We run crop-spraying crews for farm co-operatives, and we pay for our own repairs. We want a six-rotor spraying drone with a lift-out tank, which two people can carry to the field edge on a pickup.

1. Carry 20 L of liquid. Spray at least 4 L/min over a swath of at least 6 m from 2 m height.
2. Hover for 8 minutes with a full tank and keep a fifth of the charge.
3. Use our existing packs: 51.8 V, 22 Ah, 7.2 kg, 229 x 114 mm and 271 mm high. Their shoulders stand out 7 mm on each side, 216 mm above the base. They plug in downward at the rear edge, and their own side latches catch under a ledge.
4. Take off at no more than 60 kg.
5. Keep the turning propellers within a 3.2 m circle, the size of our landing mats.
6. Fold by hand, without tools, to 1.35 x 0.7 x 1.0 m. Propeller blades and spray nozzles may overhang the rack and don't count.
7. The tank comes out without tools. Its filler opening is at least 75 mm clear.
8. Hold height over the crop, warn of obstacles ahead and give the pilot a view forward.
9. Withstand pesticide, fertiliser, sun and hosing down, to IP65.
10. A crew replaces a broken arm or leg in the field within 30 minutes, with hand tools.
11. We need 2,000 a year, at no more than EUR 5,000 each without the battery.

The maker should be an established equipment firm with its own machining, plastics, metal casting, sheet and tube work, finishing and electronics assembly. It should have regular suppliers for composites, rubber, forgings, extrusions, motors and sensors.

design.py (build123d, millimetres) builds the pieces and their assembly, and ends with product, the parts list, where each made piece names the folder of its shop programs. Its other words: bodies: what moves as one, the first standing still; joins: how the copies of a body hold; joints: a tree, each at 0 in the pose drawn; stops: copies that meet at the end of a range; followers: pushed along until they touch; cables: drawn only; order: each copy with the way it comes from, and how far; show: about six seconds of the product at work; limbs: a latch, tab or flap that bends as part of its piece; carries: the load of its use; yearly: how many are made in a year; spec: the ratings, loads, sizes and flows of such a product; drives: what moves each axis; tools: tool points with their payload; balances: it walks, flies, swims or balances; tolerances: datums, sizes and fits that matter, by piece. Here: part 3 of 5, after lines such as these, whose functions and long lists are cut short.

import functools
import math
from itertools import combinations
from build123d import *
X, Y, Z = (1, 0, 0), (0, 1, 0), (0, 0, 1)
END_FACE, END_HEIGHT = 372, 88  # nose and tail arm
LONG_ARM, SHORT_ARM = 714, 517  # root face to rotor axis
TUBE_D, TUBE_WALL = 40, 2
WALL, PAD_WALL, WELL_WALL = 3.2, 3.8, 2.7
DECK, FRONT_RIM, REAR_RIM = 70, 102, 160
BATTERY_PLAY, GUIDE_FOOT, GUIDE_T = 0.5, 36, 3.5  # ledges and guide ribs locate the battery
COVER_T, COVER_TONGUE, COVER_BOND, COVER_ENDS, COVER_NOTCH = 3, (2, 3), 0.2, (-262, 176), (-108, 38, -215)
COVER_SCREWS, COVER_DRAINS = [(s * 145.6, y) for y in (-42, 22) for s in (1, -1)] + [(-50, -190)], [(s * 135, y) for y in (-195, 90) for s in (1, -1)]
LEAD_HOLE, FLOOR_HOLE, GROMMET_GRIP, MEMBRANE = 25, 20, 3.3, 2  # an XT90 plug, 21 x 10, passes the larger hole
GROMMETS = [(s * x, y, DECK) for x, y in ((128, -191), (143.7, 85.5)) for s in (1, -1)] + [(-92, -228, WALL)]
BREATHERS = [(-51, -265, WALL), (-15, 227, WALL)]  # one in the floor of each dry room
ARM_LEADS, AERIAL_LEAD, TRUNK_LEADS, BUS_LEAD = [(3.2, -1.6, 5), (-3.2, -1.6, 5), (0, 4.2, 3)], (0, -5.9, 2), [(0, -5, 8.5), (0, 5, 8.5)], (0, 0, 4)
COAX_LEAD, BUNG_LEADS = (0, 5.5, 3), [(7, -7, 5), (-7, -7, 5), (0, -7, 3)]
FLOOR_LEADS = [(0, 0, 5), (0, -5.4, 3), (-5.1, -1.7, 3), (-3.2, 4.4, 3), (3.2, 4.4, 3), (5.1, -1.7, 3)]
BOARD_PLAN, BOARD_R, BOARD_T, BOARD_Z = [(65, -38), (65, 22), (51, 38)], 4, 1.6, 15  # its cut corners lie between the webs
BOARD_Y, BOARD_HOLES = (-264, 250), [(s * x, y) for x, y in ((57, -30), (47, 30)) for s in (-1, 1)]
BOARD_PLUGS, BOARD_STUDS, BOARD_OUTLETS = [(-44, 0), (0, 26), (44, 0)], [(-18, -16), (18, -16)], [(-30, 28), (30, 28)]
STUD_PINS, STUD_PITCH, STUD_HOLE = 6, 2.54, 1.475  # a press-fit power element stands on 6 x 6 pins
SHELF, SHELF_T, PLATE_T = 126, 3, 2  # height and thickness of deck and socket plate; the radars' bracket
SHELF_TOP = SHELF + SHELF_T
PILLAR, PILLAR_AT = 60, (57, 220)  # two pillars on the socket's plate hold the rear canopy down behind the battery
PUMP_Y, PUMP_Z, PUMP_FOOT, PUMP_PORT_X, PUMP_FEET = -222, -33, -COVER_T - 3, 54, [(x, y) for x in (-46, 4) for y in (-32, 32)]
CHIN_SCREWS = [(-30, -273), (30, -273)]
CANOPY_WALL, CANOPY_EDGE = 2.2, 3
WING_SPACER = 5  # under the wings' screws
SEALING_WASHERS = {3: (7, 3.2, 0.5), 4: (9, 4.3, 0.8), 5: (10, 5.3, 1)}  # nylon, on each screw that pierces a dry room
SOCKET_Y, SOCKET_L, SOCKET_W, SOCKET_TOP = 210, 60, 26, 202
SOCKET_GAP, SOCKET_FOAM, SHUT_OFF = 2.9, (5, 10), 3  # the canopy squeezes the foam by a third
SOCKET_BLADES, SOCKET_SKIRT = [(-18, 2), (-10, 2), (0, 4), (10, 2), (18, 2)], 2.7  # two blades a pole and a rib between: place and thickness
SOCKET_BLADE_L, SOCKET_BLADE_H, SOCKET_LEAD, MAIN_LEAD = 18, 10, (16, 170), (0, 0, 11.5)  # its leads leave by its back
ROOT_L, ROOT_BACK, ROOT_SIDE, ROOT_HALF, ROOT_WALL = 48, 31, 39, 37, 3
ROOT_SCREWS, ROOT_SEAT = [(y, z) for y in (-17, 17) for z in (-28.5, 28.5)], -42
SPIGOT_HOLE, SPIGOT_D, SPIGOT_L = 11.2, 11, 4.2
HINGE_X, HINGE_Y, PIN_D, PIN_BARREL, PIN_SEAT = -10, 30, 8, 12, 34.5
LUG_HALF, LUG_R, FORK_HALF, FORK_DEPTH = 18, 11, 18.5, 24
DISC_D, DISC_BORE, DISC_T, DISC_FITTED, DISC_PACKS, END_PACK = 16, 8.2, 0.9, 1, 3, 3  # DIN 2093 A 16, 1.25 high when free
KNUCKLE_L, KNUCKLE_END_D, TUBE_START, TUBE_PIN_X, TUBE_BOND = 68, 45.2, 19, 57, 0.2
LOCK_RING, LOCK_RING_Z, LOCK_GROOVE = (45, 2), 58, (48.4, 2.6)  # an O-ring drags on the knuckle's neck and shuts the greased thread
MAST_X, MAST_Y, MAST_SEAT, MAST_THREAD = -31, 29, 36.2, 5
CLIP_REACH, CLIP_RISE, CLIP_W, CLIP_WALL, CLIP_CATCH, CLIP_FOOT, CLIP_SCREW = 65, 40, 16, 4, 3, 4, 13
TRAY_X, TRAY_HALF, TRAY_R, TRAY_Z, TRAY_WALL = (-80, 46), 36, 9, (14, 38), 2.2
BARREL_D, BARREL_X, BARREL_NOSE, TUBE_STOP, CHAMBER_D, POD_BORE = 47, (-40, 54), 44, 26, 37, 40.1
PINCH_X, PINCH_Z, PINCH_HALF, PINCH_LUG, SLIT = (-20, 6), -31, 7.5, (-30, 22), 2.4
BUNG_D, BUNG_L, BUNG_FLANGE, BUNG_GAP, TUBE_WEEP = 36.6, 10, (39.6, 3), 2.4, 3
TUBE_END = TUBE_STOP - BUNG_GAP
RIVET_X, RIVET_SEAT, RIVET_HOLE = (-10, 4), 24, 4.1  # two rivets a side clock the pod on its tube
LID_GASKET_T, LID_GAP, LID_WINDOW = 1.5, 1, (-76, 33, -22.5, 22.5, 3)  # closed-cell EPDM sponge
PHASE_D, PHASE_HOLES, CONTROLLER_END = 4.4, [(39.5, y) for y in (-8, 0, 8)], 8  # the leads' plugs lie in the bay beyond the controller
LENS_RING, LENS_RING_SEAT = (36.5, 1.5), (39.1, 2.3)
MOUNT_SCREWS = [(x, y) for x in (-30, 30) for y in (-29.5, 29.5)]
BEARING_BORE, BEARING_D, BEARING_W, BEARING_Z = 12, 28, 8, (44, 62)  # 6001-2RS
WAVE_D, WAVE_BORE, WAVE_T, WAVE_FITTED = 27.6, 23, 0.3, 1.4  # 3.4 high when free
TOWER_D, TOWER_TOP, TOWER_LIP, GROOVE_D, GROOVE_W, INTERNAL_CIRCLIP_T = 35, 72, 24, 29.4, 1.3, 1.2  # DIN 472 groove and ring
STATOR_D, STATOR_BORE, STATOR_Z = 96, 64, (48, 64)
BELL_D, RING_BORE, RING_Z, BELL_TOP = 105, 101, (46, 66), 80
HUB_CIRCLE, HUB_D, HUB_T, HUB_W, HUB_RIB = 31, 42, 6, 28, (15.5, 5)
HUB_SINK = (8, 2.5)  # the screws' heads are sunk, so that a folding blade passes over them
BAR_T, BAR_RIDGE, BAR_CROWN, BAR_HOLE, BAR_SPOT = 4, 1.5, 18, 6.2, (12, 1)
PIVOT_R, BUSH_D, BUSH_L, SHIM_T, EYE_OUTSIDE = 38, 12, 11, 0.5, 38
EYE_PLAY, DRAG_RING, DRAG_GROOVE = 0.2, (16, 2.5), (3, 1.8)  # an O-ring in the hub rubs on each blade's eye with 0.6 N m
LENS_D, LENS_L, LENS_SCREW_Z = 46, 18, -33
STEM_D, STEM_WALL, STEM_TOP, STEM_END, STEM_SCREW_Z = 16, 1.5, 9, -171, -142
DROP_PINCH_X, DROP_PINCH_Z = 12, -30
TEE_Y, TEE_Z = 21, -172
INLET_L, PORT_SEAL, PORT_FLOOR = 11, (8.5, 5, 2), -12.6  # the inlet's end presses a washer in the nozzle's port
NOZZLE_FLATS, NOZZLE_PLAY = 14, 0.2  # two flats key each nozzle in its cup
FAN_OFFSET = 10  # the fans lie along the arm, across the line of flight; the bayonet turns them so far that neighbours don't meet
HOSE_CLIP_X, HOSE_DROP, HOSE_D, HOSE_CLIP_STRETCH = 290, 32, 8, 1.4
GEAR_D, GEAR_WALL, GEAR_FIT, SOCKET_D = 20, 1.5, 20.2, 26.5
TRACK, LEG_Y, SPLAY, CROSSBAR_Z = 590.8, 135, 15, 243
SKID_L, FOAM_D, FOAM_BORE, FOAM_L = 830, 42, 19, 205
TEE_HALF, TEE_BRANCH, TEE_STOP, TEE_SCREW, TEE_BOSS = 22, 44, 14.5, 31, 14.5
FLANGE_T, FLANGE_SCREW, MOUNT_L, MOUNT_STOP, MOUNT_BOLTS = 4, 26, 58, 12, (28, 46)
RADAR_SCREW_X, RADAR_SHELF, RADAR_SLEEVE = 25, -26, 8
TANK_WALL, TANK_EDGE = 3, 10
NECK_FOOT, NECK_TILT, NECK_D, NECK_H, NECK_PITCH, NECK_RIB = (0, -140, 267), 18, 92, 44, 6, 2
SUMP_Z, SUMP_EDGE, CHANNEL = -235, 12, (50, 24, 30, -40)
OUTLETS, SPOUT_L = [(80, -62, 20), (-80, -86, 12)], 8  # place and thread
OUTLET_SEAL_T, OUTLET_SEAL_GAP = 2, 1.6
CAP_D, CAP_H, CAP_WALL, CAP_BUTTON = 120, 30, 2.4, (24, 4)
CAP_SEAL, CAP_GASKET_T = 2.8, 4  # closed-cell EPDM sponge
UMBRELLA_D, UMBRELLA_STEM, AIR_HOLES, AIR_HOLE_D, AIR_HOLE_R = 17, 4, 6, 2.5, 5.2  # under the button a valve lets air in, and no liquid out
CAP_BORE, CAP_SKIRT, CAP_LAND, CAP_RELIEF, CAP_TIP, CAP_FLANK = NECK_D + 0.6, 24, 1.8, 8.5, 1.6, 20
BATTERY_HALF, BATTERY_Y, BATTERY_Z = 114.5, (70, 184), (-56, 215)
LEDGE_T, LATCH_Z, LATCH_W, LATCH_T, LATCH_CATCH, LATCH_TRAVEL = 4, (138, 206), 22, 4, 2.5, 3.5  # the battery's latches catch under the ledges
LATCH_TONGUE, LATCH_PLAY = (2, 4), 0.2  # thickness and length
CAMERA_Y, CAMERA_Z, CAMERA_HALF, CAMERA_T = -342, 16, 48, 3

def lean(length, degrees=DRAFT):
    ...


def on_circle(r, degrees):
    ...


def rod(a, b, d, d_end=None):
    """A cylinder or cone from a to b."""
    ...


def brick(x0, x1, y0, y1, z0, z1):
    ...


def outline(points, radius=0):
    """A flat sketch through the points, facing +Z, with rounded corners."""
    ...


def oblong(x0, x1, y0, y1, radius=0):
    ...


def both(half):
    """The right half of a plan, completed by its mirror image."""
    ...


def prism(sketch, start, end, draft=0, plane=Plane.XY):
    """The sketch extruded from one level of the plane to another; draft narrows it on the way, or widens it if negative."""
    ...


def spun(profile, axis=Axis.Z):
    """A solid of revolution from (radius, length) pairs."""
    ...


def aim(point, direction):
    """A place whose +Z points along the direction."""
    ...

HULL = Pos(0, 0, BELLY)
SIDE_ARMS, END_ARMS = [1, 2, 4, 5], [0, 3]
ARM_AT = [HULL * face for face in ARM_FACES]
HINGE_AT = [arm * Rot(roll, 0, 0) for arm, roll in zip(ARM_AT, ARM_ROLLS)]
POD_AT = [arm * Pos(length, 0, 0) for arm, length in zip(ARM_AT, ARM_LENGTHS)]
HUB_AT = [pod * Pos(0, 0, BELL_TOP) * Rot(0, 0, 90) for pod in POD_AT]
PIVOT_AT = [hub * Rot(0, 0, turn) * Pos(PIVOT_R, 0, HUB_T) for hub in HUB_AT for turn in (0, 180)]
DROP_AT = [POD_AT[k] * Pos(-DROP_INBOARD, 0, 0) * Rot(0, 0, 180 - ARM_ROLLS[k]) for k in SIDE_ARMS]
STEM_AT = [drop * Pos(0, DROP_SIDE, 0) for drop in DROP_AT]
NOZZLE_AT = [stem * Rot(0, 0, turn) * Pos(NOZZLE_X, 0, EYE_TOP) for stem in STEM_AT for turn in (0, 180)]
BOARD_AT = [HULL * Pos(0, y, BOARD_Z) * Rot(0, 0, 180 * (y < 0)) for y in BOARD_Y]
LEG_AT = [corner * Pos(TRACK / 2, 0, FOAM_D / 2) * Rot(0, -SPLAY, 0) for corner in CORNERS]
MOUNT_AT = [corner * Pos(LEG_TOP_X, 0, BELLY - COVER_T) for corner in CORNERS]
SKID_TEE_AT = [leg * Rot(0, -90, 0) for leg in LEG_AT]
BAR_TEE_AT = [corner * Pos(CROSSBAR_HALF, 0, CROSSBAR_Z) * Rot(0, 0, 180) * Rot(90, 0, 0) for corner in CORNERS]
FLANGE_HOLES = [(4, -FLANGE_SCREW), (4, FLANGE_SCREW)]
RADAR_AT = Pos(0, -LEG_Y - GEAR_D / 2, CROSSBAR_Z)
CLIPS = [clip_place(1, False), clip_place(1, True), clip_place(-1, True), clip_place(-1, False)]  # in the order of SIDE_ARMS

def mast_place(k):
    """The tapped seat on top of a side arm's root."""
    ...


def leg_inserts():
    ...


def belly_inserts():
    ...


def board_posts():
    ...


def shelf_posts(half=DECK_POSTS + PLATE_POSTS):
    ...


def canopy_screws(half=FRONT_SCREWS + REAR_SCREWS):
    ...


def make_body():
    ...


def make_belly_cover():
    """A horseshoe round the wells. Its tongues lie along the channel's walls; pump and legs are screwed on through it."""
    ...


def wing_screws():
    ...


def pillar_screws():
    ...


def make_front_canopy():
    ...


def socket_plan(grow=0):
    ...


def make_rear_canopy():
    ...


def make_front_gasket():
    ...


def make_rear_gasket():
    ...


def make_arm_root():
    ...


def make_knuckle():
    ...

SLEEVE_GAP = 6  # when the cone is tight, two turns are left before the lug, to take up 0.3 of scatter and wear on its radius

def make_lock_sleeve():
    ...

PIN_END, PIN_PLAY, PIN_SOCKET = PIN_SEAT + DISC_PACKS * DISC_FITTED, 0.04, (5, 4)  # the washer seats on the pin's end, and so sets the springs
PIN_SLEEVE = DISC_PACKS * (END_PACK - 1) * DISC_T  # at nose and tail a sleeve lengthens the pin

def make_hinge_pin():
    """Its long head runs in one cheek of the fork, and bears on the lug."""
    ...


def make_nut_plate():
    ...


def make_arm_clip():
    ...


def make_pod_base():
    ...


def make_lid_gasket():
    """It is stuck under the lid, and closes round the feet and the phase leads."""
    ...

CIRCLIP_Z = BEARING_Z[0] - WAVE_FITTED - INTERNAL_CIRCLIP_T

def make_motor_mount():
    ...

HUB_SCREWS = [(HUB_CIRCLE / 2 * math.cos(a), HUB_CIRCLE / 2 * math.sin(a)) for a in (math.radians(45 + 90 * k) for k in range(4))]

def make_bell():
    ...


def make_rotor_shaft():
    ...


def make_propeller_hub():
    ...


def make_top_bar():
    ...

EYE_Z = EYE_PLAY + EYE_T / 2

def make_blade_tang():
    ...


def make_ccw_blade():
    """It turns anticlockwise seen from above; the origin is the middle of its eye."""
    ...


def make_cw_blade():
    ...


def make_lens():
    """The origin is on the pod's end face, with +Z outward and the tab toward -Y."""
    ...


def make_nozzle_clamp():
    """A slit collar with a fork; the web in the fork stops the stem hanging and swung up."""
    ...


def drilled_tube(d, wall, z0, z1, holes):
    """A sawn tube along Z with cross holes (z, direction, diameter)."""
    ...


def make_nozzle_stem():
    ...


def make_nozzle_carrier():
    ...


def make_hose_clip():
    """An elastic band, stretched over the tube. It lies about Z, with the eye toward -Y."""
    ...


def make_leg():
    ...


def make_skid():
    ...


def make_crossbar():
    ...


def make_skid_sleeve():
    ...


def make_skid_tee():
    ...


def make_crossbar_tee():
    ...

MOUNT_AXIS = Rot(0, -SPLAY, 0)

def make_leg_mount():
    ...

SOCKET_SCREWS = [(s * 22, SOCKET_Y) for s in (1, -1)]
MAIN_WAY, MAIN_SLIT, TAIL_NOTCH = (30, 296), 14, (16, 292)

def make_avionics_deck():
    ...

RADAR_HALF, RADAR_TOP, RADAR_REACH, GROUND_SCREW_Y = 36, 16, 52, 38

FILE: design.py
def make_distribution_board():
    with BuildPart() as board:
        with BuildSketch():
            add(outline(both(BOARD_PLAN), BOARD_R))
            with Locations(*BOARD_HOLES):
                Circle(2.15, mode=Mode.SUBTRACT)
            with Locations(*BOARD_STUDS), GridLocations(STUD_PITCH, STUD_PITCH, STUD_PINS, STUD_PINS):
                Circle(STUD_HOLE / 2, mode=Mode.SUBTRACT)
        extrude(amount=BOARD_T)
    return board.part


CAP_GASKET = (CAP_BORE + 0.6, NECK_D - 12)


def make_cap_gasket():
    with BuildPart() as gasket:
        with BuildSketch():
            Circle(CAP_GASKET[0] / 2)
            Circle(CAP_GASKET[1] / 2, mode=Mode.SUBTRACT)
        extrude(amount=CAP_GASKET_T)
    return gasket.part


# ---------------------------------------------------------------- standard parts
def hexagon(flats, z0, z1):
    r = flats / math.sqrt(3)
    return prism(outline([(r * math.cos(k * math.pi / 3), r * math.sin(k * math.pi / 3)) for k in range(6)]), z0, z1)


def ring(d, bore, z0, z1):
    return spun([(bore / 2, z0), (d / 2, z0), (d / 2, z1), (bore / 2, z1)])


def make_screw(standard, d, length):
    """ISO4762 socket cap or ISO7380 button head."""
    with BuildPart() as screw:
        if standard == "ISO4762":
            r, h = {3: 2.75, 4: 3.5, 5: 4.25}[d], d
            head = [(r, 0), (r, 0.9 * h), (r - 0.1 * h, h)]
        else:
            r, h = 0.95 * d if d < 6 else 5.25, 0.55 * d
            head = [(r, 0), (r, 0.15 * h), (0.85 * r, 0.5 * h), (0.45 * r, h)]
        add(spun([(0, -length), (0.39 * d, -length), (d / 2, 0.12 * d - length), (d / 2, 0), *head, (0, h)]))
        add(hexagon(0.62 * d, 0.45 * h, h), mode=Mode.SUBTRACT)
    return screw.part


def make_lock_nut(d):
    flats, body, height = {3: (5.5, 2.4, 4), 4: (7, 3.2, 5)}[d]
    with BuildPart() as nut:
        add([hexagon(flats, 0, body), rod((0, 0, body), (0, 0, height), 0.94 * flats, 0.8 * flats)])
        Cylinder(d / 2, 2 * height, mode=Mode.SUBTRACT)
    return nut.part


def make_ring(d, bore, z0, z1):
    """Washers, inserts, bushes and the rings of a bearing."""
    with BuildPart() as part:
        add(ring(d, bore, z0, z1))
    return part.part


def make_dowel(d, length):
    with BuildPart() as dowel:
        Cylinder(d / 2, length, align=(Align.CENTER, Align.CENTER, Align.MIN))
    return dowel.part


INTERNAL_CIRCLIP_LUG = 4.8  # height of the lugs, across the ring
INTERNAL_CIRCLIP_B = 2.9  # ring's width opposite the gap
INTERNAL_CIRCLIP_HOLE = 2  # plier holes
INTERNAL_CIRCLIP_GROOVE = 29.4  # groove diameter
INTERNAL_CIRCLIP_GAP = 5.4  # gap between the lugs, fitted


def make_internal_circlip_ring():
    outer = INTERNAL_CIRCLIP_GROOVE / 2  # it presses on the groove's floor
    reach, across = outer - INTERNAL_CIRCLIP_LUG + INTERNAL_CIRCLIP_HOLE, INTERNAL_CIRCLIP_GAP / 2 + INTERNAL_CIRCLIP_HOLE  # a plier hole from the middle of the ring, and of the gap
    turn = math.asin(across / reach)
    with BuildPart() as ring:
        with BuildSketch() as flat:
            Circle(outer + INTERNAL_CIRCLIP_B)
            with Locations((0, -0.2 * INTERNAL_CIRCLIP_B)):
                Circle(outer - 0.8 * INTERNAL_CIRCLIP_B, mode=Mode.SUBTRACT)  # off centre: the ring thins towards its lugs
            with Locations(Location((0, 0, 0), (0, 0, math.degrees(turn)))):
                with Locations((-INTERNAL_CIRCLIP_GAP / 4, -outer)):
                    Rectangle(2 * INTERNAL_CIRCLIP_HOLE + INTERNAL_CIRCLIP_GAP / 2, 2 * INTERNAL_CIRCLIP_LUG)
            mirror(about=Plane.YZ)
            Circle(outer, mode=Mode.INTERSECT)
            Rectangle(INTERNAL_CIRCLIP_GAP, 2 * outer, align=(Align.CENTER, Align.MAX), mode=Mode.SUBTRACT)
            fillet(flat.vertices(), 0.2 * INTERNAL_CIRCLIP_B)
            with Locations(*[(side * across, -reach * math.cos(turn)) for side in (-1, 1)]):
                Circle(INTERNAL_CIRCLIP_HOLE / 2, mode=Mode.SUBTRACT)  # for the pliers
        extrude(amount=INTERNAL_CIRCLIP_T)
    return ring.part


def make_o_ring(bore, cord):
    with BuildPart() as o_ring:
        Torus((bore + cord) / 2, cord / 2)
    return o_ring.part


def make_grommet(hole, *leads):
    """Its flange lies on z = 0, and its barb catches behind the wall; the membrane closes round each lead that pierces it."""
    r, bore = hole / 2, hole / 2 - 2
    with BuildPart() as grommet:
        add(spun([(0, MEMBRANE), (r + 1.5, MEMBRANE), (r + 2.5, 0), (r, 0), (r, -GROMMET_GRIP), (r + 1.2, -GROMMET_GRIP), (r - 0.5, -GROMMET_GRIP - 3), (bore, -GROMMET_GRIP - 3), (bore, 0), (0, 0)]))
        for x, y, d in leads:
            add(rod((x, y, 0), (x, y, MEMBRANE), d), mode=Mode.SUBTRACT)
    return grommet.part


def make_standoff(length):
    with BuildPart() as standoff:
        add(hexagon(7, 0, length))
        add([rod((0, 0, z), (0, 0, z + 10), 4) for z in (0, length - 10)], mode=Mode.SUBTRACT)
    return standoff.part


def make_disc_spring():
    """As fitted; its outer edge stands on z = 0."""
    with BuildPart() as disc:
        add(spun([(DISC_D / 2, 0), (DISC_D / 2, DISC_T), (DISC_BORE / 2, DISC_FITTED), (DISC_BORE / 2, DISC_FITTED - DISC_T)]))
    return disc.part


def make_wave_washer():
    """As fitted; its three lower crests stand on z = 0."""
    wave = (WAVE_FITTED - WAVE_T) / 2
    rims = [Edge.make_spline([(*on_circle(d / 2, a), wave + wave * math.cos(math.radians(3 * a))) for a in range(0, 360, 10)], periodic=True) for d in (WAVE_BORE, WAVE_D)]
    with BuildPart() as washer:
        extrude(Face.make_surface_from_curves(*rims), amount=WAVE_T, dir=Z)
    return washer.part


def make_blind_rivet():
    """A closed-end rivet 4 x 10, as set in pod and tube."""
    back = TUBE_D / 2 - TUBE_WALL - RIVET_SEAT
    with BuildPart() as rivet:
        add(spun([(0, back - 4), (2.1, back - 4), (2.9, back - 1.6), (2.6, back - 0.3), (2, back), (2, 0), (4.2, 0), (4.2, 0.6), (2.7, 1.4), (1.2, 1.7), (1.2, 0.5), (0, 0.5)]))
    return rivet.part


def make_arm_tube(arm, across):
    """It is bought plain, and drilled at assembly through the holes of knuckle and pod. The rivets' holes run across, square to the rotor's axis.
    The weep hole runs through both walls, so that one tube serves left and right."""
    weep = (arm + TUBE_END - BUNG_L - TUBE_WEEP / 2, Vector(across).cross(Vector(Z)), TUBE_WEEP)
    return drilled_tube(TUBE_D, TUBE_WALL, TUBE_START, arm + TUBE_END, [(TUBE_PIN_X, X, 4), *((arm + x, across, RIVET_HOLE) for x in RIVET_X), weep])

def make_tube_bung():
    """A cup, in the pod's frame; its floor closes round each lead that pierces it."""
    r, (flange, thick), nose, floor = BUNG_D / 2, BUNG_FLANGE, TUBE_END - BUNG_L, TUBE_END - BUNG_L / 2
    with BuildPart() as bung:
        add(spun([(0, nose), (r - 0.8, nose), (r, nose + 2), (r, TUBE_END), (flange / 2, TUBE_END), (flange / 2, TUBE_END + thick), (r - thick, TUBE_END + thick), (r - thick - 1, floor), (0, floor)], Axis.X))
        add([rod((nose, y, z), (floor, y, z), d) for y, z, d in BUNG_LEADS], mode=Mode.SUBTRACT)
    return bung.part


# ---------------------------------------------------------------- bought units
def make_stator():
    with BuildPart() as stator:
        add([ring(STATOR_D, STATOR_BORE, *STATOR_Z), spun([(37, STATOR_Z[0] - 3), (45, STATOR_Z[0] - 3), (46.5, STATOR_Z[0]), (46.5, STATOR_Z[1]), (45, STATOR_Z[1] + 3), (37, STATOR_Z[1] + 3), (35.5, STATOR_Z[1]), (35.5, STATOR_Z[0])])])
        with PolarLocations(STATOR_D / 2, 36), Locations((0, 0, sum(STATOR_Z) / 2)):
            Box(2.6, 1.6, 20, mode=Mode.SUBTRACT)
    return stator.part


def make_magnet_ring():
    with BuildPart() as rotor:
        add([ring(BELL_D, RING_BORE, *RING_Z), ring(RING_BORE + 1, STATOR_D + 1, *STATOR_Z)])
        with PolarLocations(STATOR_D / 2 + 1.2, 42), Locations((0, 0, sum(STATOR_Z) / 2)):
            Box(2.4, 1, STATOR_Z[1] - STATOR_Z[0], mode=Mode.SUBTRACT)
    return rotor.part


def make_speed_controller():
    with BuildPart() as controller:
        add(prism(oblong(-75, CONTROLLER_END, -22, 22, 3), 24, 36))
        add([rod((-67, y, 36), (-67, y, 52), 13) for y in (-14, 0, 14)])
    return controller.part


def make_lamp():
    with BuildPart() as lamp:
        add([rod((0, 0, -3), (0, 0, 0), CHAMBER_D - 4.5), rod((0, 0, 0), (0, 0, 7), 14, 20)])
    return lamp.part


def make_box(length, width, height, radius=4):
    """A cased module that stands on z = 0."""
    with BuildPart() as box:
        extrude(oblong(-length / 2, length / 2, -width / 2, width / 2, radius), amount=height)
        chamfer(box.faces().sort_by(Axis.Z)[-1].edges(), 1.2)
        add([brick(6 - length / 2, length / 2 - 6, s * (width / 2 - 3), s * width, 3, height - 3) for s in (1, -1)], mode=Mode.SUBTRACT)  # its two rows of keyed sockets
    return box.part


AERIAL, AERIAL_FOOT, JACK_H = (42, 7, 5), (20, 4), 6


def receiver_jacks(length, width, height):
    return [(s * (length / 2 - 7), 10 - width / 2, height) for s in (1, -1)]


def make_receiver(*size):
    """The radio link's air unit; one aerial stands on it, under the plastic canopy, and a lead runs from its other jack to the tail."""
    (near, far), (length, *thickness) = (Vector(jack) for jack in receiver_jacks(*size)), AERIAL
    with BuildPart() as receiver:
        add(make_box(*size))
        add([rod(near, near + (0, 0, length), *thickness), rod(far, far + (0, 0, JACK_H), thickness[0])])
    return receiver.part


def make_tail_aerial():
    (length, root, tip), (foot, high) = AERIAL, AERIAL_FOOT
    with BuildPart() as aerial:
        add(spun([(0, 0), (foot / 2, 0), (foot / 2, high), (root / 2, high + 1), (tip / 2, high + length), (0, high + length)]))
    return aerial.part


def make_battery():
    (y0, y1), (low, top), half = BATTERY_Y, BATTERY_Z, BATTERY_HALF
    with BuildPart() as battery:
        add([prism(oblong(-half, half, y0, y1, 8), low, REAR_RIM), prism(oblong(-half - 7, half + 7, y0, y1, 8), REAR_RIM, top)])
        chamfer(battery.faces().sort_by(Axis.Z)[-1].edges(), 5)
        chamfer(battery.faces().sort_by(Axis.Z)[0].edges(), 3)
        # The plug's hood clears the socket all round, so that ledges and guide ribs carry the pack. Its skirt presses the socket's foam, and its live, sprung contacts lie deep in slots.
        add(prism(oblong(-42, 42, y1 - 8, SOCKET_Y + 18, 6), SOCKET_TOP + 1, top))
        plug = Pos(0, SOCKET_Y, SOCKET_TOP)
        add(plug * prism(Face(socket_plan(2).outer_wire(), [socket_plan(0.8).outer_wire()]), -SOCKET_SKIRT, 1))
        for x, t in SOCKET_BLADES:  # a funnel leads each blade in between its two contacts
            slot = outline(both([(t / 2 + 1, 1), (t / 2 + 1, 3), (t / 2, 5), (t / 2, SOCKET_BLADE_H + 1)]))
            add(plug * Pos(x, 0) * prism(slot, -SOCKET_BLADE_L / 2 - 1, SOCKET_BLADE_L / 2 + 1, plane=Plane.XZ), mode=Mode.SUBTRACT)
        # grip well with its strap, the panel with the switch's button, and the ribs of the case
        middle = (y0 + y1) / 2
        add([prism(oblong(-85, 85, y0 + 25, y1 - 25, 8), top - 20, top), prism(oblong(92, 110, middle - 28, middle + 28, 4), top - 1.5, top)], mode=Mode.SUBTRACT)
        add([brick(-86, 86, middle - 11, middle + 11, top - 6, top), rod((101, middle - 18, top - 2), (101, middle - 18, top - 0.5), 12)])
        add([brick(s * (half - 4), s * (half + 1), y0 + y, y0 + y + 22, low, 120) for s in (1, -1) for y in (22, 70)], mode=Mode.SUBTRACT)
        # pockets for the two latches, with lips that keep them in
        floor, (foot, head), (thick, tongue) = half - LATCH_T - LATCH_TRAVEL, LATCH_Z, LATCH_TONGUE
        for outer, reach in ((half + 8, LATCH_PLAY), (half - LATCH_T + thick, tongue + LATCH_PLAY)):
            add([at * brick(floor, outer, -LATCH_W / 2 - LATCH_PLAY, LATCH_W / 2 + LATCH_PLAY, foot - reach, head + reach) for at in LATCH_AT], mode=Mode.SUBTRACT)
    return battery.part


LATCH_AT = [Pos(0, sum(BATTERY_Y) / 2) * Rot(0, 0, turn) for turn in (0, 180)]


def make_battery_latch():
    """A spring in the pack's case pushes it out. Its barb has a lead-in, and its button lies above the canopy."""
    half, back, (foot, head), (thick, tongue) = BATTERY_HALF, BATTERY_HALF - LATCH_T, LATCH_Z, LATCH_TONGUE
    barb, catch = half + BATTERY_PLAY + LATCH_CATCH, REAR_RIM - LEDGE_T - 0.5
    with BuildPart() as latch:
        with BuildSketch(Plane.XZ):
            add(outline([(half, foot), (half, catch - 12), (barb, catch - 1), (barb, catch), (half, catch), (half, head - 17), (half + 6, head - 15), (half + 6, head), (back, head), (back, foot)]))
            add(oblong(back, back + thick, foot - tongue, head + tongue))
        extrude(amount=LATCH_W / 2, both=True)
    return latch.part


def make_battery_socket():
    """Its blades float in the case, and are dead when the pack is out; no hollow holds water."""
    high, half = SOCKET_TOP - SHELF_TOP, SOCKET_BLADE_L / 2
    with BuildPart() as socket:
        extrude(socket_plan(), amount=high)
        blade = outline(both([(half, high), (half, high + SOCKET_BLADE_H - 2), (half - 2, high + SOCKET_BLADE_H)]))
        add([prism(blade, x - t / 2, x + t / 2, plane=Plane.YZ) for x, t in SOCKET_BLADES])
        add([rod((x, 0, 0), (x, 0, 10), 4) for x, _ in SOCKET_SCREWS], mode=Mode.SUBTRACT)
    return socket.part


def make_socket_seal():
    with BuildPart() as seal:
        extrude(Face(socket_plan(SOCKET_FOAM[0]).outer_wire(), [socket_plan().outer_wire()]), amount=SOCKET_FOAM[1], dir=Z)
    return seal.part


def make_pump_case():
    with BuildPart() as pump:
        add([rod((-48, 0, PUMP_Z), (28, 0, PUMP_Z), 52), prism(oblong(-26, 26, PUMP_Z - 26, PUMP_Z + 26, 12), 28, 72, plane=Plane.YZ), rod((72, 0, PUMP_Z), (80, 0, PUMP_Z), 36)])
        add([prism(oblong(-52, 10, -38, 38, 5), PUMP_FOOT, -COVER_T), brick(-44, 8, -12, 12, PUMP_Z, PUMP_FOOT + 1), rod((PUMP_PORT_X, -34, PUMP_Z), (PUMP_PORT_X, 34, PUMP_Z), 22)])
        add([rod((x, y, 0), (x, y, PUMP_FOOT), 4.5) for x, y in PUMP_FEET], mode=Mode.SUBTRACT)
        add([rod((-48, 0, PUMP_Z), (24, 0, PUMP_Z), 8.1), rod((PUMP_PORT_X, -34, PUMP_Z), (PUMP_PORT_X, -22, PUMP_Z), 16)], mode=Mode.SUBTRACT)
        add(rod((PUMP_PORT_X, 34, PUMP_Z), (PUMP_PORT_X, 34 - PUSH_IN, PUMP_Z), PRESSURE_HOSE[0]), mode=Mode.SUBTRACT)
    return pump.part


def make_pump_shaft():
    with BuildPart() as shaft:
        add(rod((-47, 0, PUMP_Z), (24, 0, PUMP_Z), 8))
    return shaft.part


METER_THREAD, METER_SEAL_D, METER_ELBOW = (16, 11), 22, (0, 50, -26)


def make_flow_meter():
    """It screws into the pump's inlet; the origin is the face that presses its seal. Its elbow swivels, and is turned down afterwards."""
    (d, length), (_, elbow, _) = METER_THREAD, METER_ELBOW
    with BuildPart() as meter:
        add([rod((0, -length, 0), (0, 0, 0), d), rod((0, 0, 0), (0, elbow - 12, 0), METER_SEAL_D), rod((0, 22, -10), (0, 22, 12), 32)])
        add([rod((0, elbow - 12, 0), (0, elbow, 0), 17), rod((0, elbow, 9), METER_ELBOW, 20)])
    return meter.part


MANIFOLD_Y, MANIFOLD_Z, MANIFOLD_X = -288, (-18, -35), (-36, 36)
PRESSURE_HOSE, PUSH_IN = (12, 9, 0, 44), 14  # it is pushed into pump and manifold before they are screwed on


def make_manifold():
    with BuildPart() as manifold:
        add([rod((MANIFOLD_X[0], MANIFOLD_Y, z), (MANIFOLD_X[1], MANIFOLD_Y, z), 15) for z in MANIFOLD_Z] + [rod((0, MANIFOLD_Y, -CAMERA_T), (0, MANIFOLD_Y, -48), 19)])
        add(rod((0, MANIFOLD_Y, PUMP_Z), (0, MANIFOLD_Y + 16, PUMP_Z), 18))
        add(prism(oblong(-37, 37, MANIFOLD_Y - 4, CHIN_SCREWS[0][1] + 7, 4), -CAMERA_T - 3, -CAMERA_T))
        add([rod((x, y, 0), (x, y, -CAMERA_T - 3), 4.5) for x, y in CHIN_SCREWS], mode=Mode.SUBTRACT)
        add(rod((0, MANIFOLD_Y + 16, PUMP_Z), (0, MANIFOLD_Y + 16 - PUSH_IN, PUMP_Z), PRESSURE_HOSE[0]), mode=Mode.SUBTRACT)
    return manifold.part


def make_collet():
    """The blue release ring of a push-in port."""
    with BuildPart() as collet:
        add(spun([(4.1, 0), (5.5, 0), (5.5, 1.5), (7.5, 1.5), (7.5, 4), (4.1, 4)]))
    return collet.part


TEE_PORTS = [((s * 18, TEE_Y, TEE_Z), (s, 0, 0)) for s in (1, -1)] + [((0, TEE_Y, TEE_Z + 18), Z)]
TEE_EAR = 11.05


def make_hose_tee():
    with BuildPart() as fitting:
        add([rod((-18, TEE_Y, TEE_Z), (18, TEE_Y, TEE_Z), 14.5), rod((0, TEE_Y, TEE_Z), TEE_PORTS[2][0], 14)])
        add([brick(-5, 5, TEE_EAR, TEE_EAR + 2, STEM_SCREW_Z + 5, STEM_SCREW_Z - 6), brick(-5, 5, TEE_EAR + 0.5, TEE_EAR + 2, STEM_SCREW_Z, TEE_Z), brick(-4, 4, TEE_EAR + 1, TEE_Y, TEE_Z + 12, TEE_Z)])
        add(rod((0, 0, STEM_SCREW_Z), (0, 20, STEM_SCREW_Z), 3.4), mode=Mode.SUBTRACT)
    return fitting.part


def make_nozzle_body():
    """The origin is on top of the carrier's eye; the anti-drip valve points outward."""
    with BuildPart() as body:
        add([spun([(0, -3), (8, -3), (8, -30), (9.5, -30), (9.5, -34), (8, -34), (8, -72), (0, -72)]), rod((0, 0, -46), (20, 0, -46), 15)])
        add(Pos(0, 0, -46) * spun([(0, 16), (11, 16), (14.5, 19), (14.5, 32), (10, 39), (6, 42), (0, 42)], Axis.X))
        add([rod((0, 0, -3), (0, 0, PORT_FLOOR), 10), *(brick(-8, 8, s * NOZZLE_FLATS / 2, s * 9, 0, -26) for s in (1, -1))], mode=Mode.SUBTRACT)
    return body.part


def make_nozzle_cap():
    with BuildPart() as cap:
        add([spun([(0, -72), (8, -72), (8, -62), (12.5, -62), (12.5, -78), (9, -87), (5, -87), (4, -92), (0, -92)]), brick(-2, 2, -15.5, 15.5, -73, -84)])
        add(Rot(0, 0, FAN_OFFSET) * brick(-6, 6, -0.5, 0.5, -90, -93), mode=Mode.SUBTRACT)
    return cap.part


def make_nozzle_inlet():
    """A key turns it from inside, because the arch leaves no room for a spanner."""
    with BuildPart() as fitting:
        add([rod((0, 0, -INLET_L), (0, 0, 0), 10), rod((0, 0, 0), (0, 0, 5), 15), rod((0, 0, 5), (0, 0, 10), 13)])
        add([rod((0, 0, 10), (0, 0, 2), HOSE_D + 0.2), hexagon(5, -INLET_L, 2)], mode=Mode.SUBTRACT)
    return fitting.part


SPOUT_THREAD = OUTLET_SEAL_GAP + SPOUT_L + TANK_WALL


def make_outlet_valve():
    """The origin is the face that presses its seal."""
    with BuildPart() as valve:
        add([rod((0, 0, 0), (0, 0, SPOUT_THREAD), OUTLETS[0][2]), rod((0, 0, SPOUT_THREAD), (0, 0, 45), 17), spun([(0, 0), (31, 0), (31, -11), (23, -12), (22, -32), (0, -32)]), rod((0, 0, -22), (-38, 0, -22), 18)])
        with PolarLocations(32, 12), Locations((0, 0, -6)):
            Cylinder(3, 12, mode=Mode.SUBTRACT)
    return valve.part


def make_level_probe():
    """It senses the liquid round its plain finger, which passes the tapped hole."""
    with BuildPart() as probe:
        add([rod((0, 0, 0), (0, 0, SPOUT_THREAD), OUTLETS[1][2]), rod((0, 0, SPOUT_THREAD), (0, 0, 40), 10), spun([(0, 0), (14, 0), (14, -14), (9, -22), (0, -22)])])
    return probe.part


def make_cap_vent():
    """The origin is on its seat inside the cap; the umbrella's rim presses there, until the pump's suction draws it off."""
    r, stem = UMBRELLA_D / 2, UMBRELLA_STEM / 2
    with BuildPart() as vent:
        add(spun([(0, -2.2), (4, -2), (r, -0.5), (r, 0.15), (r - 0.8, 0.15), (r - 2, -0.6), (stem + 0.8, -1.2), (stem + 0.8, 0), (stem, 0), (stem, CAP_WALL), (stem + 0.6, CAP_WALL), (stem - 0.6, CAP_WALL + 1.6), (0, CAP_WALL + 1.6)]))
    return vent.part


def make_camera():
    with BuildPart() as camera:
        add(prism(oblong(-CAMERA_HALF, CAMERA_HALF, -15, 15, 9), -11, 9, plane=Plane.XZ))
        add([rod((x, 0, 0), (x, -13, 0), d) for x, d in ((-33, 24), (0, 18), (33, 24))])
        add([rod((x, -11, 0), (x, -14, 0), d) for x, d in ((-33, 16), (0, 10), (33, 16))] + [rod((s * CAMERA_HALF, 0, 0), (s * (CAMERA_HALF - 8), 0, 0), 4) for s in (1, -1)], mode=Mode.SUBTRACT)
    return camera.part


def make_front_radar():
    with BuildPart() as radar:
        add([prism(oblong(-39, 39, -26, 56, 7), PLATE_T, 12, plane=Plane.XZ), prism(oblong(-33, 33, -24, 52, 6), 12, 28, 4, Plane.XZ)])
        add([prism(oblong(s * 20, s * 39, 50, 66, 5), PLATE_T, 12, plane=Plane.XZ) for s in (1, -1)] + [rod((0, -8, 50), (0, -8, 68), 9)])
        add([rod((x, -PLATE_T, 0), (x, -12, 0), 4) for x in (-RADAR_SCREW_X, RADAR_SCREW_X)], mode=Mode.SUBTRACT)
    return radar.part


def make_ground_radar():
    top = RADAR_SHELF - PLATE_T
    with BuildPart() as radar:
        add([prism(oblong(-39, 39, -28, 56, 7), top, top - 10), prism(oblong(-35, 35, -25, 53, 6), top - 10, top - 24, 4), rod((0, 50, top - 8), (0, 66, top - 8), 9)])
        add([rod((x, GROUND_SCREW_Y, top), (x, GROUND_SCREW_Y, top - 9), 4) for x in (-RADAR_SCREW_X, RADAR_SCREW_X)], mode=Mode.SUBTRACT)
    return radar.part


def make_antenna():
    with BuildPart() as antenna:
        add(spun([(0, -7), (2.5, -7), (2.5, 0), (6, 0), (6, 22), (13, 26), (13, 42), (11, 44), (10.5, 92), (8.5, 95), (0, 95)]))
    return antenna.part


# ---------------------------------------------------------------- places of the copies; +Z of a fastener points out of its head
def on(frames, *locals_):
    return [frame * local for frame in frames for local in locals_]


def flipped(x, y, z):
    return Pos(x, y, z) * Rot(180, 0, 0)


def cross_bolts(side):
    """Heads or nuts of the landing gear: skid tees, crossbar tees, leg mounts."""
    across = lambda point, along: aim(Vector(point) + Vector(along) * side * TEE_BOSS, Vector(along) * side)
    return (on(SKID_TEE_AT, across((0, 0, 0), (0, 0, -1)), across((TEE_SCREW, 0, 0), (0, 0, -1))) + on(BAR_TEE_AT, across((0, 0, 0), Z), across((TEE_SCREW, 0, 0), Y))
            + on(MOUNT_AT, *(MOUNT_AXIS * across((0, 0, -z), X) for z in MOUNT_BOLTS)))


def disc_stack(pack):
    """From the seat outward: the discs of a pack nest, and the packs face each other in turn."""
    starts = [n * (DISC_FITTED + (pack - 1) * DISC_T) for n in range(DISC_PACKS)]
    return [Pos(0, 0, -PIN_SEAT - start - j * DISC_T - n % 2 * DISC_FITTED) * Rot(180 * (n + 1), 0, 0) for n, start in enumerate(starts) for j in range(pack)]


ALONG = Plane.YZ.location  # +Z along the arm
CW_ARMS, CCW_ARMS = [0, 2, 4], [1, 3, 5]
PIN_AT, SLEEVE_AT = on(HINGE_AT, Pos(HINGE_X, HINGE_Y, 0)), on(HINGE_AT, Pos(SLEEVE_GAP, 0, 0) * ALONG)
PACK_SIZES = [END_PACK if k in END_ARMS else 1 for k in range(6)]
PIN_WASHER_AT = [pin * flipped(0, 0, -PIN_END - PIN_SLEEVE * (k in END_ARMS)) for k, pin in enumerate(PIN_AT)]
LENS_AT = on(POD_AT, Pos(BARREL_X[1], 0, 0) * ALONG)
SKID_AT = [Rot(0, 0, turn) * Pos(TRACK / 2, 0, FOAM_D / 2) * Rot(0, -SPLAY, 0) * Rot(90, 0, 0) for turn in (0, 180)]
SHELF_AT, ON_SHELF = HULL * Pos(0, 0, SHELF), HULL * Pos(0, 0, SHELF_TOP)
SOCKET_AT = ON_SHELF * Pos(0, SOCKET_Y)
PUMP_AT = HULL * Pos(PUMP_PORT_X, PUMP_Y, 0) * Rot(0, 0, 180)
METER_AT = HULL * Pos(0, PUMP_Y + 34 + OUTLET_SEAL_GAP, PUMP_Z)
CAMERA_AT = HULL * Pos(0, CAMERA_Y, CAMERA_Z)
VALVE_AT, PROBE_AT = (HULL * Pos(x, y, SUMP_Z - SPOUT_L - OUTLET_SEAL_GAP) * Rot(0, 0, 45) for x, y, _ in OUTLETS)
MANIFOLD_PORTS = [(MANIFOLD_X[side > 0], MANIFOLD_Y, MANIFOLD_Z[rear]) for side, rear in ((1, 0), (1, 1), (-1, 1), (-1, 0))]  # in the order of SIDE_ARMS
MODULES = {"Flight controller": (0, -312, 0, (68, 44, 22)), "Power module": (87, -246, 90, (48, 36, 16)), "Receiver": (-87, -246, -90, (46, 32, 14)),
           "Positioning receiver": (-87, -312, -90, (48, 34, 14))}  # place, turn and size on the deck
TAIL_AERIAL = (-24, END_FACE - 32, END_HEIGHT + ROOT_BACK + 5)  # on the roof of the tail arm's seat
COMPASS, COMPASS_AT = (28, 24, 10), RADAR_AT * Pos(0, 37, RADAR_SHELF) * Rot(0, 0, 90)  # on the radars' bracket, 400 below the power leads
BUS_HUB, HUB_Y, SHAFT_WASHER_T, WASHER_T, CHEEK_FACE = (60, 30, 12), (-254, 264), 3, 1, 12.15
ARM_GROMMET_AT = on(ARM_AT, Pos(-ROOT_L - (PAD_WALL + GROMMET_GRIP) / 2, 0, 0) * Rot(0, 0, 180) * ALONG)
FLANGE_AT = on(MOUNT_AT, *(flipped(x, y, lean(FLANGE_SCREW - 4) - FLANGE_T - 0.3) for x, y in FLANGE_HOLES))
RADAR_BOLT_AT = [RADAR_AT * aim((s * RADAR_SCREW_X, GEAR_D, 0), Y) for s in (1, -1)]
SEALED_AT = {"Canopy": (3, canopy_screws()), "Pillar": (4, pillar_screws()), "Wing": (MAST_THREAD, wing_screws())}
CLIP_WASHER_AT = on(on([HULL], *CLIPS), *(aim((-WALL, y, 0), (-1, 0, 0)) for y in (-CLIP_SCREW, CLIP_SCREW)))
AT = {
    "Canopy insert": [HULL * Pos(x, y, z) for x, y, z in canopy_screws()],
    "Floor insert": [HULL * Pos(x, y, BOARD_Z) for x, y in board_posts()] + [HULL * flipped(x, y, 0) for x, y in belly_inserts()] + [SHELF_AT * Pos(x, y) for x, y in shelf_posts()],
    "Cover screw": [HULL * flipped(x, y, -COVER_T) for x, y in COVER_SCREWS],
    "Leg insert": [HULL * flipped(x, y, 0) for x, y in leg_inserts()],
    "Arm grommet": [ARM_GROMMET_AT[k] for k in (0, 2, 3, 4)],
    "Antenna grommet": [ARM_GROMMET_AT[k] for k in (1, 5)],
    "Trunk grommet": [HULL * Pos(at) for at in GROMMETS[0:4:2]],
    "Bus grommet": [HULL * Pos(at) for at in GROMMETS[1:4:2]],
    "Floor grommet": [HULL * Pos(GROMMETS[4])],
    "Breather": [HULL * Pos(at) for at in BREATHERS],
    "Arm clip": on([HULL], *CLIPS),
    "Clip screw": on(on([HULL], *CLIPS), *(aim((CLIP_FOOT, y, 0), X) for y in (-CLIP_SCREW, CLIP_SCREW))),
    "Clip washer": CLIP_WASHER_AT,
    "Clip nut": on(CLIP_WASHER_AT, Pos(0, 0, SEALING_WASHERS[4][2])),
    "Crossbar": [Pos(0, y, CROSSBAR_Z) * Rot(0, 90, 0) for y in (-LEG_Y, LEG_Y)],
    "Skid sleeve": on(SKID_AT, Pos(0, 0, SKID_L / 2 - FOAM_L), flipped(0, 0, FOAM_L - SKID_L / 2)),
    "Gear bolt": cross_bolts(1),
    "Gear nut": cross_bolts(-1),
    "Leg washer": FLANGE_AT,
    "Leg screw": on(FLANGE_AT, Pos(0, 0, WASHER_T)),
    "Nut plate": on(HINGE_AT, Pos(-ROOT_L - SPIGOT_L, 0, 0) * ALONG * flipped(0, 0, 0)),
    "Root screw": on(HINGE_AT, *(aim((ROOT_SEAT, y, z), X) for y, z in ROOT_SCREWS)),
    "Hinge pin": on(PIN_AT, Pos(0, 0, LUG_HALF)),
    "Friction washer": on(PIN_AT, flipped(0, 0, -LUG_HALF)),
    "Disc spring": [pin * disc for pin, pack in zip(PIN_AT, PACK_SIZES) for disc in disc_stack(pack)],
    "Pin sleeve": [PIN_AT[k] * flipped(0, 0, -PIN_END) for k in END_ARMS],
    "Pin washer": PIN_WASHER_AT,
    "Pin screw": [PIN_WASHER_AT[k] * Pos(0, 0, WASHER_T) for k in SIDE_ARMS],
    "Long pin screw": [PIN_WASHER_AT[k] * Pos(0, 0, WASHER_T) for k in END_ARMS],
    "Tube pin": on(HINGE_AT, Pos(TUBE_PIN_X, 0, -22.5)),
    "Lock sleeve": SLEEVE_AT,
    "Sleeve ring": on(SLEEVE_AT, Pos(0, 0, LOCK_RING_Z)),
    "Long tube": [HINGE_AT[k] * Rot(0, 90, 0) for k in SIDE_ARMS],
    "Short tube": [HINGE_AT[k] * Rot(0, 90, 0) for k in END_ARMS],
    "Hose clip": [ARM_AT[k] * Pos(HOSE_CLIP_X, 0, 0) * ALONG for k in SIDE_ARMS],
    "Pinch screw": on(POD_AT, *(aim((x, 0.5 - PINCH_HALF, PINCH_Z), (0, -1, 0)) for x in PINCH_X)),
    "Pod rivet": on(POD_AT, *(aim((x, s * RIVET_SEAT, 0), (0, s, 0)) for s in (1, -1) for x in RIVET_X)),
    "Lid gasket": on(POD_AT, Pos(0, 0, TRAY_Z[1] - LID_GASKET_T)),
    "Lens ring": on(LENS_AT, Pos(0, 0, -LENS_RING_SEAT[1] / 2)),
    "Mount screw": on(POD_AT, *(flipped(x, y, TRAY_Z[0]) for x, y in MOUNT_SCREWS)),
    "Lens screw": on(LENS_AT, Pos(0, LENS_SCREW_Z, 2.5)),
    "Bearing": on(POD_AT, *(Pos(0, 0, z) for z in BEARING_Z)),
    "Wave washer": on(POD_AT, Pos(0, 0, BEARING_Z[0] - WAVE_FITTED)),
    "Shaft sleeve": on(POD_AT, Pos(0, 0, BEARING_Z[0] + BEARING_W)),
    "Circlip": on(POD_AT, Pos(0, 0, CIRCLIP_Z)),
    "Shaft washer": on(POD_AT, flipped(0, 0, BEARING_Z[0])),
    "Shaft screw": on(POD_AT, flipped(0, 0, BEARING_Z[0] - SHAFT_WASHER_T)),
    "Hub screw": on(HUB_AT, *(Pos(x, y, HUB_T - HUB_SINK[1]) for x, y in HUB_SCREWS)),
    "Blade washer": on(PIVOT_AT, Pos(0, 0, BUSH_L - SHIM_T)),
    "Drag ring": on(PIVOT_AT, Pos(0, 0, (EYE_PLAY - DRAG_GROOVE[1]) / 2)),
    "CW blade": [PIVOT_AT[2 * k + j] * Pos(0, 0, EYE_Z) for k in CW_ARMS for j in (0, 1)],
    "CCW blade": [PIVOT_AT[2 * k + j] * Pos(0, 0, EYE_Z) for k in CCW_ARMS for j in (0, 1)],
    "Top bar": on(HUB_AT, Pos(0, 0, HUB_T + BUSH_L)),
    "Blade screw": on(PIVOT_AT, Pos(0, 0, BUSH_L + BAR_T - BAR_SPOT[1])),
    "Clamp screw": on(DROP_AT, *(aim((x, 5, DROP_PINCH_Z), Y) for x in (-DROP_PINCH_X, DROP_PINCH_X))),
    "Clamp nut": on(DROP_AT, *(aim((x, -5, DROP_PINCH_Z), (0, -1, 0)) for x in (-DROP_PINCH_X, DROP_PINCH_X))),
    "Stem bolt": on(STEM_AT, aim((CHEEK_FACE, 0, 0), X)),
    "Stem nut": on(STEM_AT, aim((-CHEEK_FACE, 0, 0), (-1, 0, 0))),
    "Carrier bolt": on(STEM_AT, aim((0, TEE_EAR + 2, STEM_SCREW_Z), Y)),
    "Carrier nut": on(STEM_AT, aim((0, -TEE_EAR, STEM_SCREW_Z), (0, -1, 0))),
    "Tee collet": on(STEM_AT, *(aim(*port) for port in TEE_PORTS)),
    "Manifold collet": [HULL * aim(port, (port[0], 0, 0)) for port in MANIFOLD_PORTS],
    "Board screw": [HULL * Pos(x, y, BOARD_Z + BOARD_T) for x, y in board_posts()],
    "Deck screw": [ON_SHELF * Pos(x, y) for x, y in shelf_posts()],
    "Lead grommet": [ON_SHELF * Pos(x, y) for x, y in shelf_posts([MAIN_WAY])],
    "Pillar": [HULL * Pos(x, y, z - PILLAR) for x, y, z in pillar_screws()],
    "Socket screw": [SHELF_AT * flipped(x, y, 0) for x, y in SOCKET_SCREWS + shelf_posts([PILLAR_AT])],
    "Bus hub": [ON_SHELF * Pos(0, HUB_Y[0]) * Rot(0, 0, 90), ON_SHELF * Pos(0, HUB_Y[1])],
    **{f"{name} washer": [HULL * Pos(x, y, z + CANOPY_WALL) for x, y, z in seats] for name, (_, seats) in SEALED_AT.items()},
    **{f"{name} screw": [HULL * Pos(x, y, z + CANOPY_WALL + SEALING_WASHERS[size][2]) for x, y, z in seats] for name, (size, seats) in SEALED_AT.items()},
    "Antenna": [HULL * mast_place(k) for k in (1, 5)],
    "Wing spacer": [HULL * mast_place(k) for k in (2, 4)],
    "Pump screw": [PUMP_AT * flipped(x, y, PUMP_FOOT) for x, y in PUMP_FEET],
    "Chin screw": [HULL * flipped(x, y, -CAMERA_T - 3) for x, y in CHIN_SCREWS],
    "Camera screw": [CAMERA_AT * aim((s * (CAMERA_HALF + CAMERA_T), 0, 0), (s, 0, 0)) for s in (1, -1)],
    "Radar sleeve": RADAR_BOLT_AT,
    "Radar washer": RADAR_BOLT_AT,
    "Radar bolt": on(RADAR_BOLT_AT, Pos(0, 0, WASHER_T)),
    "Radar screw": [RADAR_AT * Pos(s * RADAR_SCREW_X, GROUND_SCREW_Y, RADAR_SHELF) for s in (1, -1)],
    **{name: [ON_SHELF * Pos(x, y) * Rot(0, 0, turn)] for name, (x, y, turn, _) in MODULES.items()},
}

if __name__ == "__main__":
    root, knuckle, hinge_pin, sleeve, nut_plate, arm_clip = make_arm_root(), make_knuckle(), make_hinge_pin(), make_lock_sleeve(), make_nut_plate(), make_arm_clip()
    long_tube, short_tube, hose_clip = make_arm_tube(LONG_ARM, Y), make_arm_tube(SHORT_ARM, X), make_hose_clip()
    pod_base, motor_mount, bell, shaft, lid_gasket, lens = make_pod_base(), make_motor_mount(), make_bell(), make_rotor_shaft(), make_lid_gasket(), make_lens()
    disc_spring, friction_washer, sleeve_ring = make_disc_spring(), make_ring(DISC_D, DISC_BORE, 0, FORK_HALF - LUG_HALF), make_o_ring(*LOCK_RING)
    rivet, wave_washer, lens_ring, port_seal = make_blind_rivet(), make_wave_washer(), make_o_ring(*LENS_RING), make_ring(*PORT_SEAL[:2], PORT_FLOOR, PORT_FLOOR + PORT_SEAL[2])
    stator, magnet_ring, controller, lamp, circlip = make_stator(), make_magnet_ring(), make_speed_controller(), make_lamp(), make_internal_circlip_ring()
    inner_ring, outer_ring, shaft_sleeve = make_ring(17.1, BEARING_BORE, 0, BEARING_W), make_ring(BEARING_D, 17.7, 0, BEARING_W), make_ring(16, BEARING_BORE + 0.1, 0, BEARING_Z[1] - BEARING_Z[0] - BEARING_W)
    hub, top_bar, cw_blade, ccw_blade = make_propeller_hub(), make_top_bar(), make_cw_blade(), make_ccw_blade()

    bush, blade_washer, shaft_washer, large_washer = make_ring(BUSH_D, 6.2, 0, BUSH_L), make_ring(26, BUSH_D + 0.2, 0, SHIM_T), make_ring(17, 6.4, 0, SHAFT_WASHER_T), make_ring(12, 4.3, 0, WASHER_T)
    nozzle_clamp, stem, carrier, hose_tee = make_nozzle_clamp(), make_nozzle_stem(), make_nozzle_carrier(), make_hose_tee()
    nozzle_body, nozzle_cap, nozzle_inlet, tee_collet, manifold_collet = make_nozzle_body(), make_nozzle_cap(), make_nozzle_inlet(), make_collet(), make_collet()
    leg, skid, crossbar, skid_sleeve, skid_tee, crossbar_tee, leg_mount = make_leg(), make_skid(), make_crossbar(), make_skid_sleeve(), make_skid_tee(), make_crossbar_tee(), make_leg_mount()
    board, pillar, antenna, bus_hub, tube_pin = make_distribution_board(), make_standoff(PILLAR), make_antenna(), make_box(*BUS_HUB), make_dowel(4, 45)
    wing_spacer, leg_washer, radar_sleeve, drag_ring = make_ring(10, 5.3, 0, WING_SPACER), make_ring(15, 5.3, 0, WASHER_T), make_ring(RADAR_SLEEVE, 4.3, -GEAR_D, 0), make_o_ring(*DRAG_RING)
    arm_grommet, antenna_grommet, trunk_grommet = make_grommet(LEAD_HOLE, *ARM_LEADS), make_grommet(LEAD_HOLE, *ARM_LEADS, AERIAL_LEAD), make_grommet(LEAD_HOLE, *TRUNK_LEADS)
    bus_grommet, floor_grommet, breather, battery_latch = make_grommet(LEAD_HOLE, BUS_LEAD, COAX_LEAD), make_grommet(FLOOR_HOLE, *FLOOR_LEADS), make_grommet(FLOOR_HOLE), make_battery_latch()
    lead_grommet, bung, pin_sleeve, tang = make_grommet(LEAD_HOLE, MAIN_LEAD), make_tube_bung(), make_ring(PIN_D, 5.3, 0, PIN_SLEEVE), make_blade_tang()
    sealing_washer = {size: make_ring(d, bore, 0, t) for size, (d, bore, t) in SEALING_WASHERS.items()}
    insert = {d: make_ring(d + 1, d, -2 * d, 0) for d in (3, 4, 5)}
    nut = {d: make_lock_nut(d) for d in (3, 4)}
    cap = {size: make_screw("ISO4762", *size) for size in ((3, 16), (3, 30), (4, 10), (4, 12), (4, 14), (4, 16), (4, 30), (4, 35), (5, 16), (5, 20))}
    button = {size: make_screw("ISO7380", *size) for size in ((3, 10), (4, 8), (4, 10), (5, 10), (5, 16), (6, 12), (6, 20))}
    assembly = Compound(children=[
        HULL * make_body(),  # Body-1
        HULL * make_belly_cover(),  # Belly cover-1
        *[at * button[4, 10] for at in AT["Cover screw"]],  # Cover screw, thread lock
        HULL * make_front_canopy(),  # Front canopy-1
        HULL * make_rear_canopy(),  # Rear canopy-1
        HULL * make_front_gasket(),  # Front gasket-1
        HULL * Pos(0, 0, REAR_RIM) * make_rear_gasket(),  # Rear gasket-1
        *[at * insert[3] for at in AT["Canopy insert"]],  # Canopy insert
        *[at * insert[4] for at in AT["Floor insert"]],  # Floor insert
        *[at * insert[5] for at in AT["Leg insert"]],  # Leg insert
        *[at * sealing_washer[3] for at in AT["Canopy washer"]],  # Canopy washer
        *[at * pillar for at in AT["Pillar"]],  # Pillar
        *[at * sealing_washer[4] for at in AT["Pillar washer"]],  # Pillar washer
        *[at * button[4, 10] for at in AT["Pillar screw"]],  # Pillar screw, nylon patch
        *[at * button[3, 10] for at in AT["Canopy screw"]],  # Canopy screw, nylon patch
        *[at * wing_spacer for at in AT["Wing spacer"]],  # Wing spacer
        *[at * sealing_washer[5] for at in AT["Wing washer"]],  # Wing washer
        *[at * cap[5, 16] for at in AT["Wing screw"]],  # Wing screw, nylon patch
        *[at * arm_grommet for at in AT["Arm grommet"]],  # Arm grommet
        *[at * antenna_grommet for at in AT["Antenna grommet"]],  # Antenna grommet
        *[at * trunk_grommet for at in AT["Trunk grommet"]],  # Trunk grommet
        *[at * bus_grommet for at in AT["Bus grommet"]],  # Bus grommet
        *[at * floor_grommet for at in AT["Floor grommet"]],  # Floor grommet
        *[at * breather for at in AT["Breather"]],  # Breather
        *[at * arm_clip for at in AT["Arm clip"]],  # Arm clip
        *[at * cap[4, 16] for at in AT["Clip screw"]],  # Clip screw
        *[at * sealing_washer[4] for at in AT["Clip washer"]],  # Clip washer
        *[at * nut[4] for at in AT["Clip nut"]],  # Clip nut
        *[at * leg_mount for at in MOUNT_AT],  # Leg mount
        *[at * leg_washer for at in AT["Leg washer"]],  # Leg washer
        *[at * cap[5, 20] for at in AT["Leg screw"]],  # Leg screw, thread lock
        *[at * leg for at in LEG_AT],  # Leg
        *[at * crossbar for at in AT["Crossbar"]],  # Crossbar
        *[at * crossbar_tee for at in BAR_TEE_AT],  # Crossbar tee
        *[at * skid_tee for at in SKID_TEE_AT],  # Skid tee
        *[at * skid for at in SKID_AT],  # Skid
        *[at * skid_sleeve for at in AT["Skid sleeve"]],  # Skid sleeve
        *[at * cap[4, 35] for at in AT["Gear bolt"]],  # Gear bolt
        *[at * nut[4] for at in AT["Gear nut"]],  # Gear nut
        *[at * root for at in HINGE_AT],  # Arm root
        *[at * nut_plate for at in AT["Nut plate"]],  # Nut plate
        *[at * cap[5, 16] for at in AT["Root screw"]],  # Root screw, thread lock
        *[at * hinge_pin for at in AT["Hinge pin"]],  # Hinge pin
        *[at * friction_washer for at in AT["Friction washer"]],  # Friction washer
        *[at * disc_spring for at in AT["Disc spring"]],  # Disc spring
        *[at * pin_sleeve for at in AT["Pin sleeve"]],  # Pin sleeve
        *[at * leg_washer for at in AT["Pin washer"]],  # Pin washer
        *[at * button[5, 10] for at in AT["Pin screw"]],  # Pin screw, thread lock
        *[at * button[5, 16] for at in AT["Long pin screw"]],  # Long pin screw, thread lock
        *[at * knuckle for at in HINGE_AT],  # Knuckle
        *[at * tube_pin for at in AT["Tube pin"]],  # Tube pin
        *[at * sleeve for at in AT["Lock sleeve"]],  # Lock sleeve
        *[at * sleeve_ring for at in AT["Sleeve ring"]],  # Sleeve ring
        *[at * long_tube for at in AT["Long tube"]],  # Long tube
        *[at * short_tube for at in AT["Short tube"]],  # Short tube
        *[at * bung for at in POD_AT],  # Tube bung
        *[at * hose_clip for at in AT["Hose clip"]],  # Hose clip
        *[at * pod_base for at in POD_AT],  # Pod base
        *[at * cap[4, 14] for at in AT["Pinch screw"]],  # Pinch screw, thread lock
        *[at * rivet for at in AT["Pod rivet"]],  # Pod rivet
        *[at * lid_gasket for at in AT["Lid gasket"]],  # Lid gasket
        *[at * lens_ring for at in AT["Lens ring"]],  # Lens ring
        *[at * controller for at in POD_AT],  # Speed controller
        *[at * lens for at in LENS_AT],  # Lens
        *[at * lamp for at in LENS_AT],  # Lamp
        *[at * button[3, 10] for at in AT["Lens screw"]],  # Lens screw, nylon patch
        *[at * motor_mount for at in POD_AT],  # Motor mount
        *[at * cap[4, 30] for at in AT["Mount screw"]],  # Mount screw, thread lock
        *[at * stator for at in POD_AT],  # Stator
        *[at * outer_ring for at in AT["Bearing"]],  # Bearing outer ring
        *[at * inner_ring for at in AT["Bearing"]],  # Bearing inner ring
        *[at * wave_washer for at in AT["Wave washer"]],  # Wave washer
        *[at * shaft_sleeve for at in AT["Shaft sleeve"]],  # Shaft sleeve
        *[at * circlip for at in AT["Circlip"]],  # Circlip
        *[at * bell for at in POD_AT],  # Bell
        *[at * magnet_ring for at in POD_AT],  # Magnet ring
        *[at * shaft for at in HUB_AT],  # Rotor shaft
        *[at * shaft_washer for at in AT["Shaft washer"]],  # Shaft washer
        *[at * button[6, 12] for at in AT["Shaft screw"]],  # Shaft screw, thread lock
        *[at * hub for at in HUB_AT],  # Propeller hub
        *[at * cap[4, 10] for at in AT["Hub screw"]],  # Hub screw, thread lock
        *[at * bush for at in PIVOT_AT],  # Blade bush
        *[at * blade_washer for at in AT["Blade washer"]],  # Blade washer
        *[at * drag_ring for at in AT["Drag ring"]],  # Drag ring
        *[at * cw_blade for at in AT["CW blade"]],  # CW blade
        *[at * ccw_blade for at in AT["CCW blade"]],  # CCW blade
        *[at * tang for at in AT["CW blade"] + AT["CCW blade"]],  # Blade tang
        *[at * top_bar for at in AT["Top bar"]],  # Top bar
        *[at * button[6, 20] for at in AT["Blade screw"]],  # Blade screw, thread lock
        *[at * nozzle_clamp for at in DROP_AT],  # Nozzle clamp
        *[at * cap[3, 16] for at in AT["Clamp screw"]],  # Clamp screw
        *[at * nut[3] for at in AT["Clamp nut"]],  # Clamp nut
        *[at * cap[4, 30] for at in AT["Stem bolt"]],  # Stem bolt
        *[at * nut[4] for at in AT["Stem nut"]],  # Stem nut
        *[at * stem for at in STEM_AT],  # Nozzle stem
        *[at * carrier for at in STEM_AT],  # Nozzle carrier
        *[at * cap[3, 30] for at in AT["Carrier bolt"]],  # Carrier bolt
        *[at * nut[3] for at in AT["Carrier nut"]],  # Carrier nut
        *[at * hose_tee for at in STEM_AT],  # Hose tee
        *[at * tee_collet for at in AT["Tee collet"]],  # Tee collet
        *[at * nozzle_body for at in NOZZLE_AT],  # Nozzle body
        *[at * nozzle_cap for at in NOZZLE_AT],  # Nozzle cap
        *[at * nozzle_inlet for at in NOZZLE_AT],  # Nozzle inlet
        *[at * port_seal for at in NOZZLE_AT],  # Nozzle seal
        *[at * board for at in BOARD_AT],  # Distribution board
        *[at * button[4, 8] for at in AT["Board screw"]],  # Board screw, nylon patch
        *[at * button[4, 10] for at in AT["Deck screw"]],  # Deck screw, thread lock
        *[at * lead_grommet for at in AT["Lead grommet"]],  # Lead grommet
        SHELF_AT * make_avionics_deck(),  # Avionics deck-1
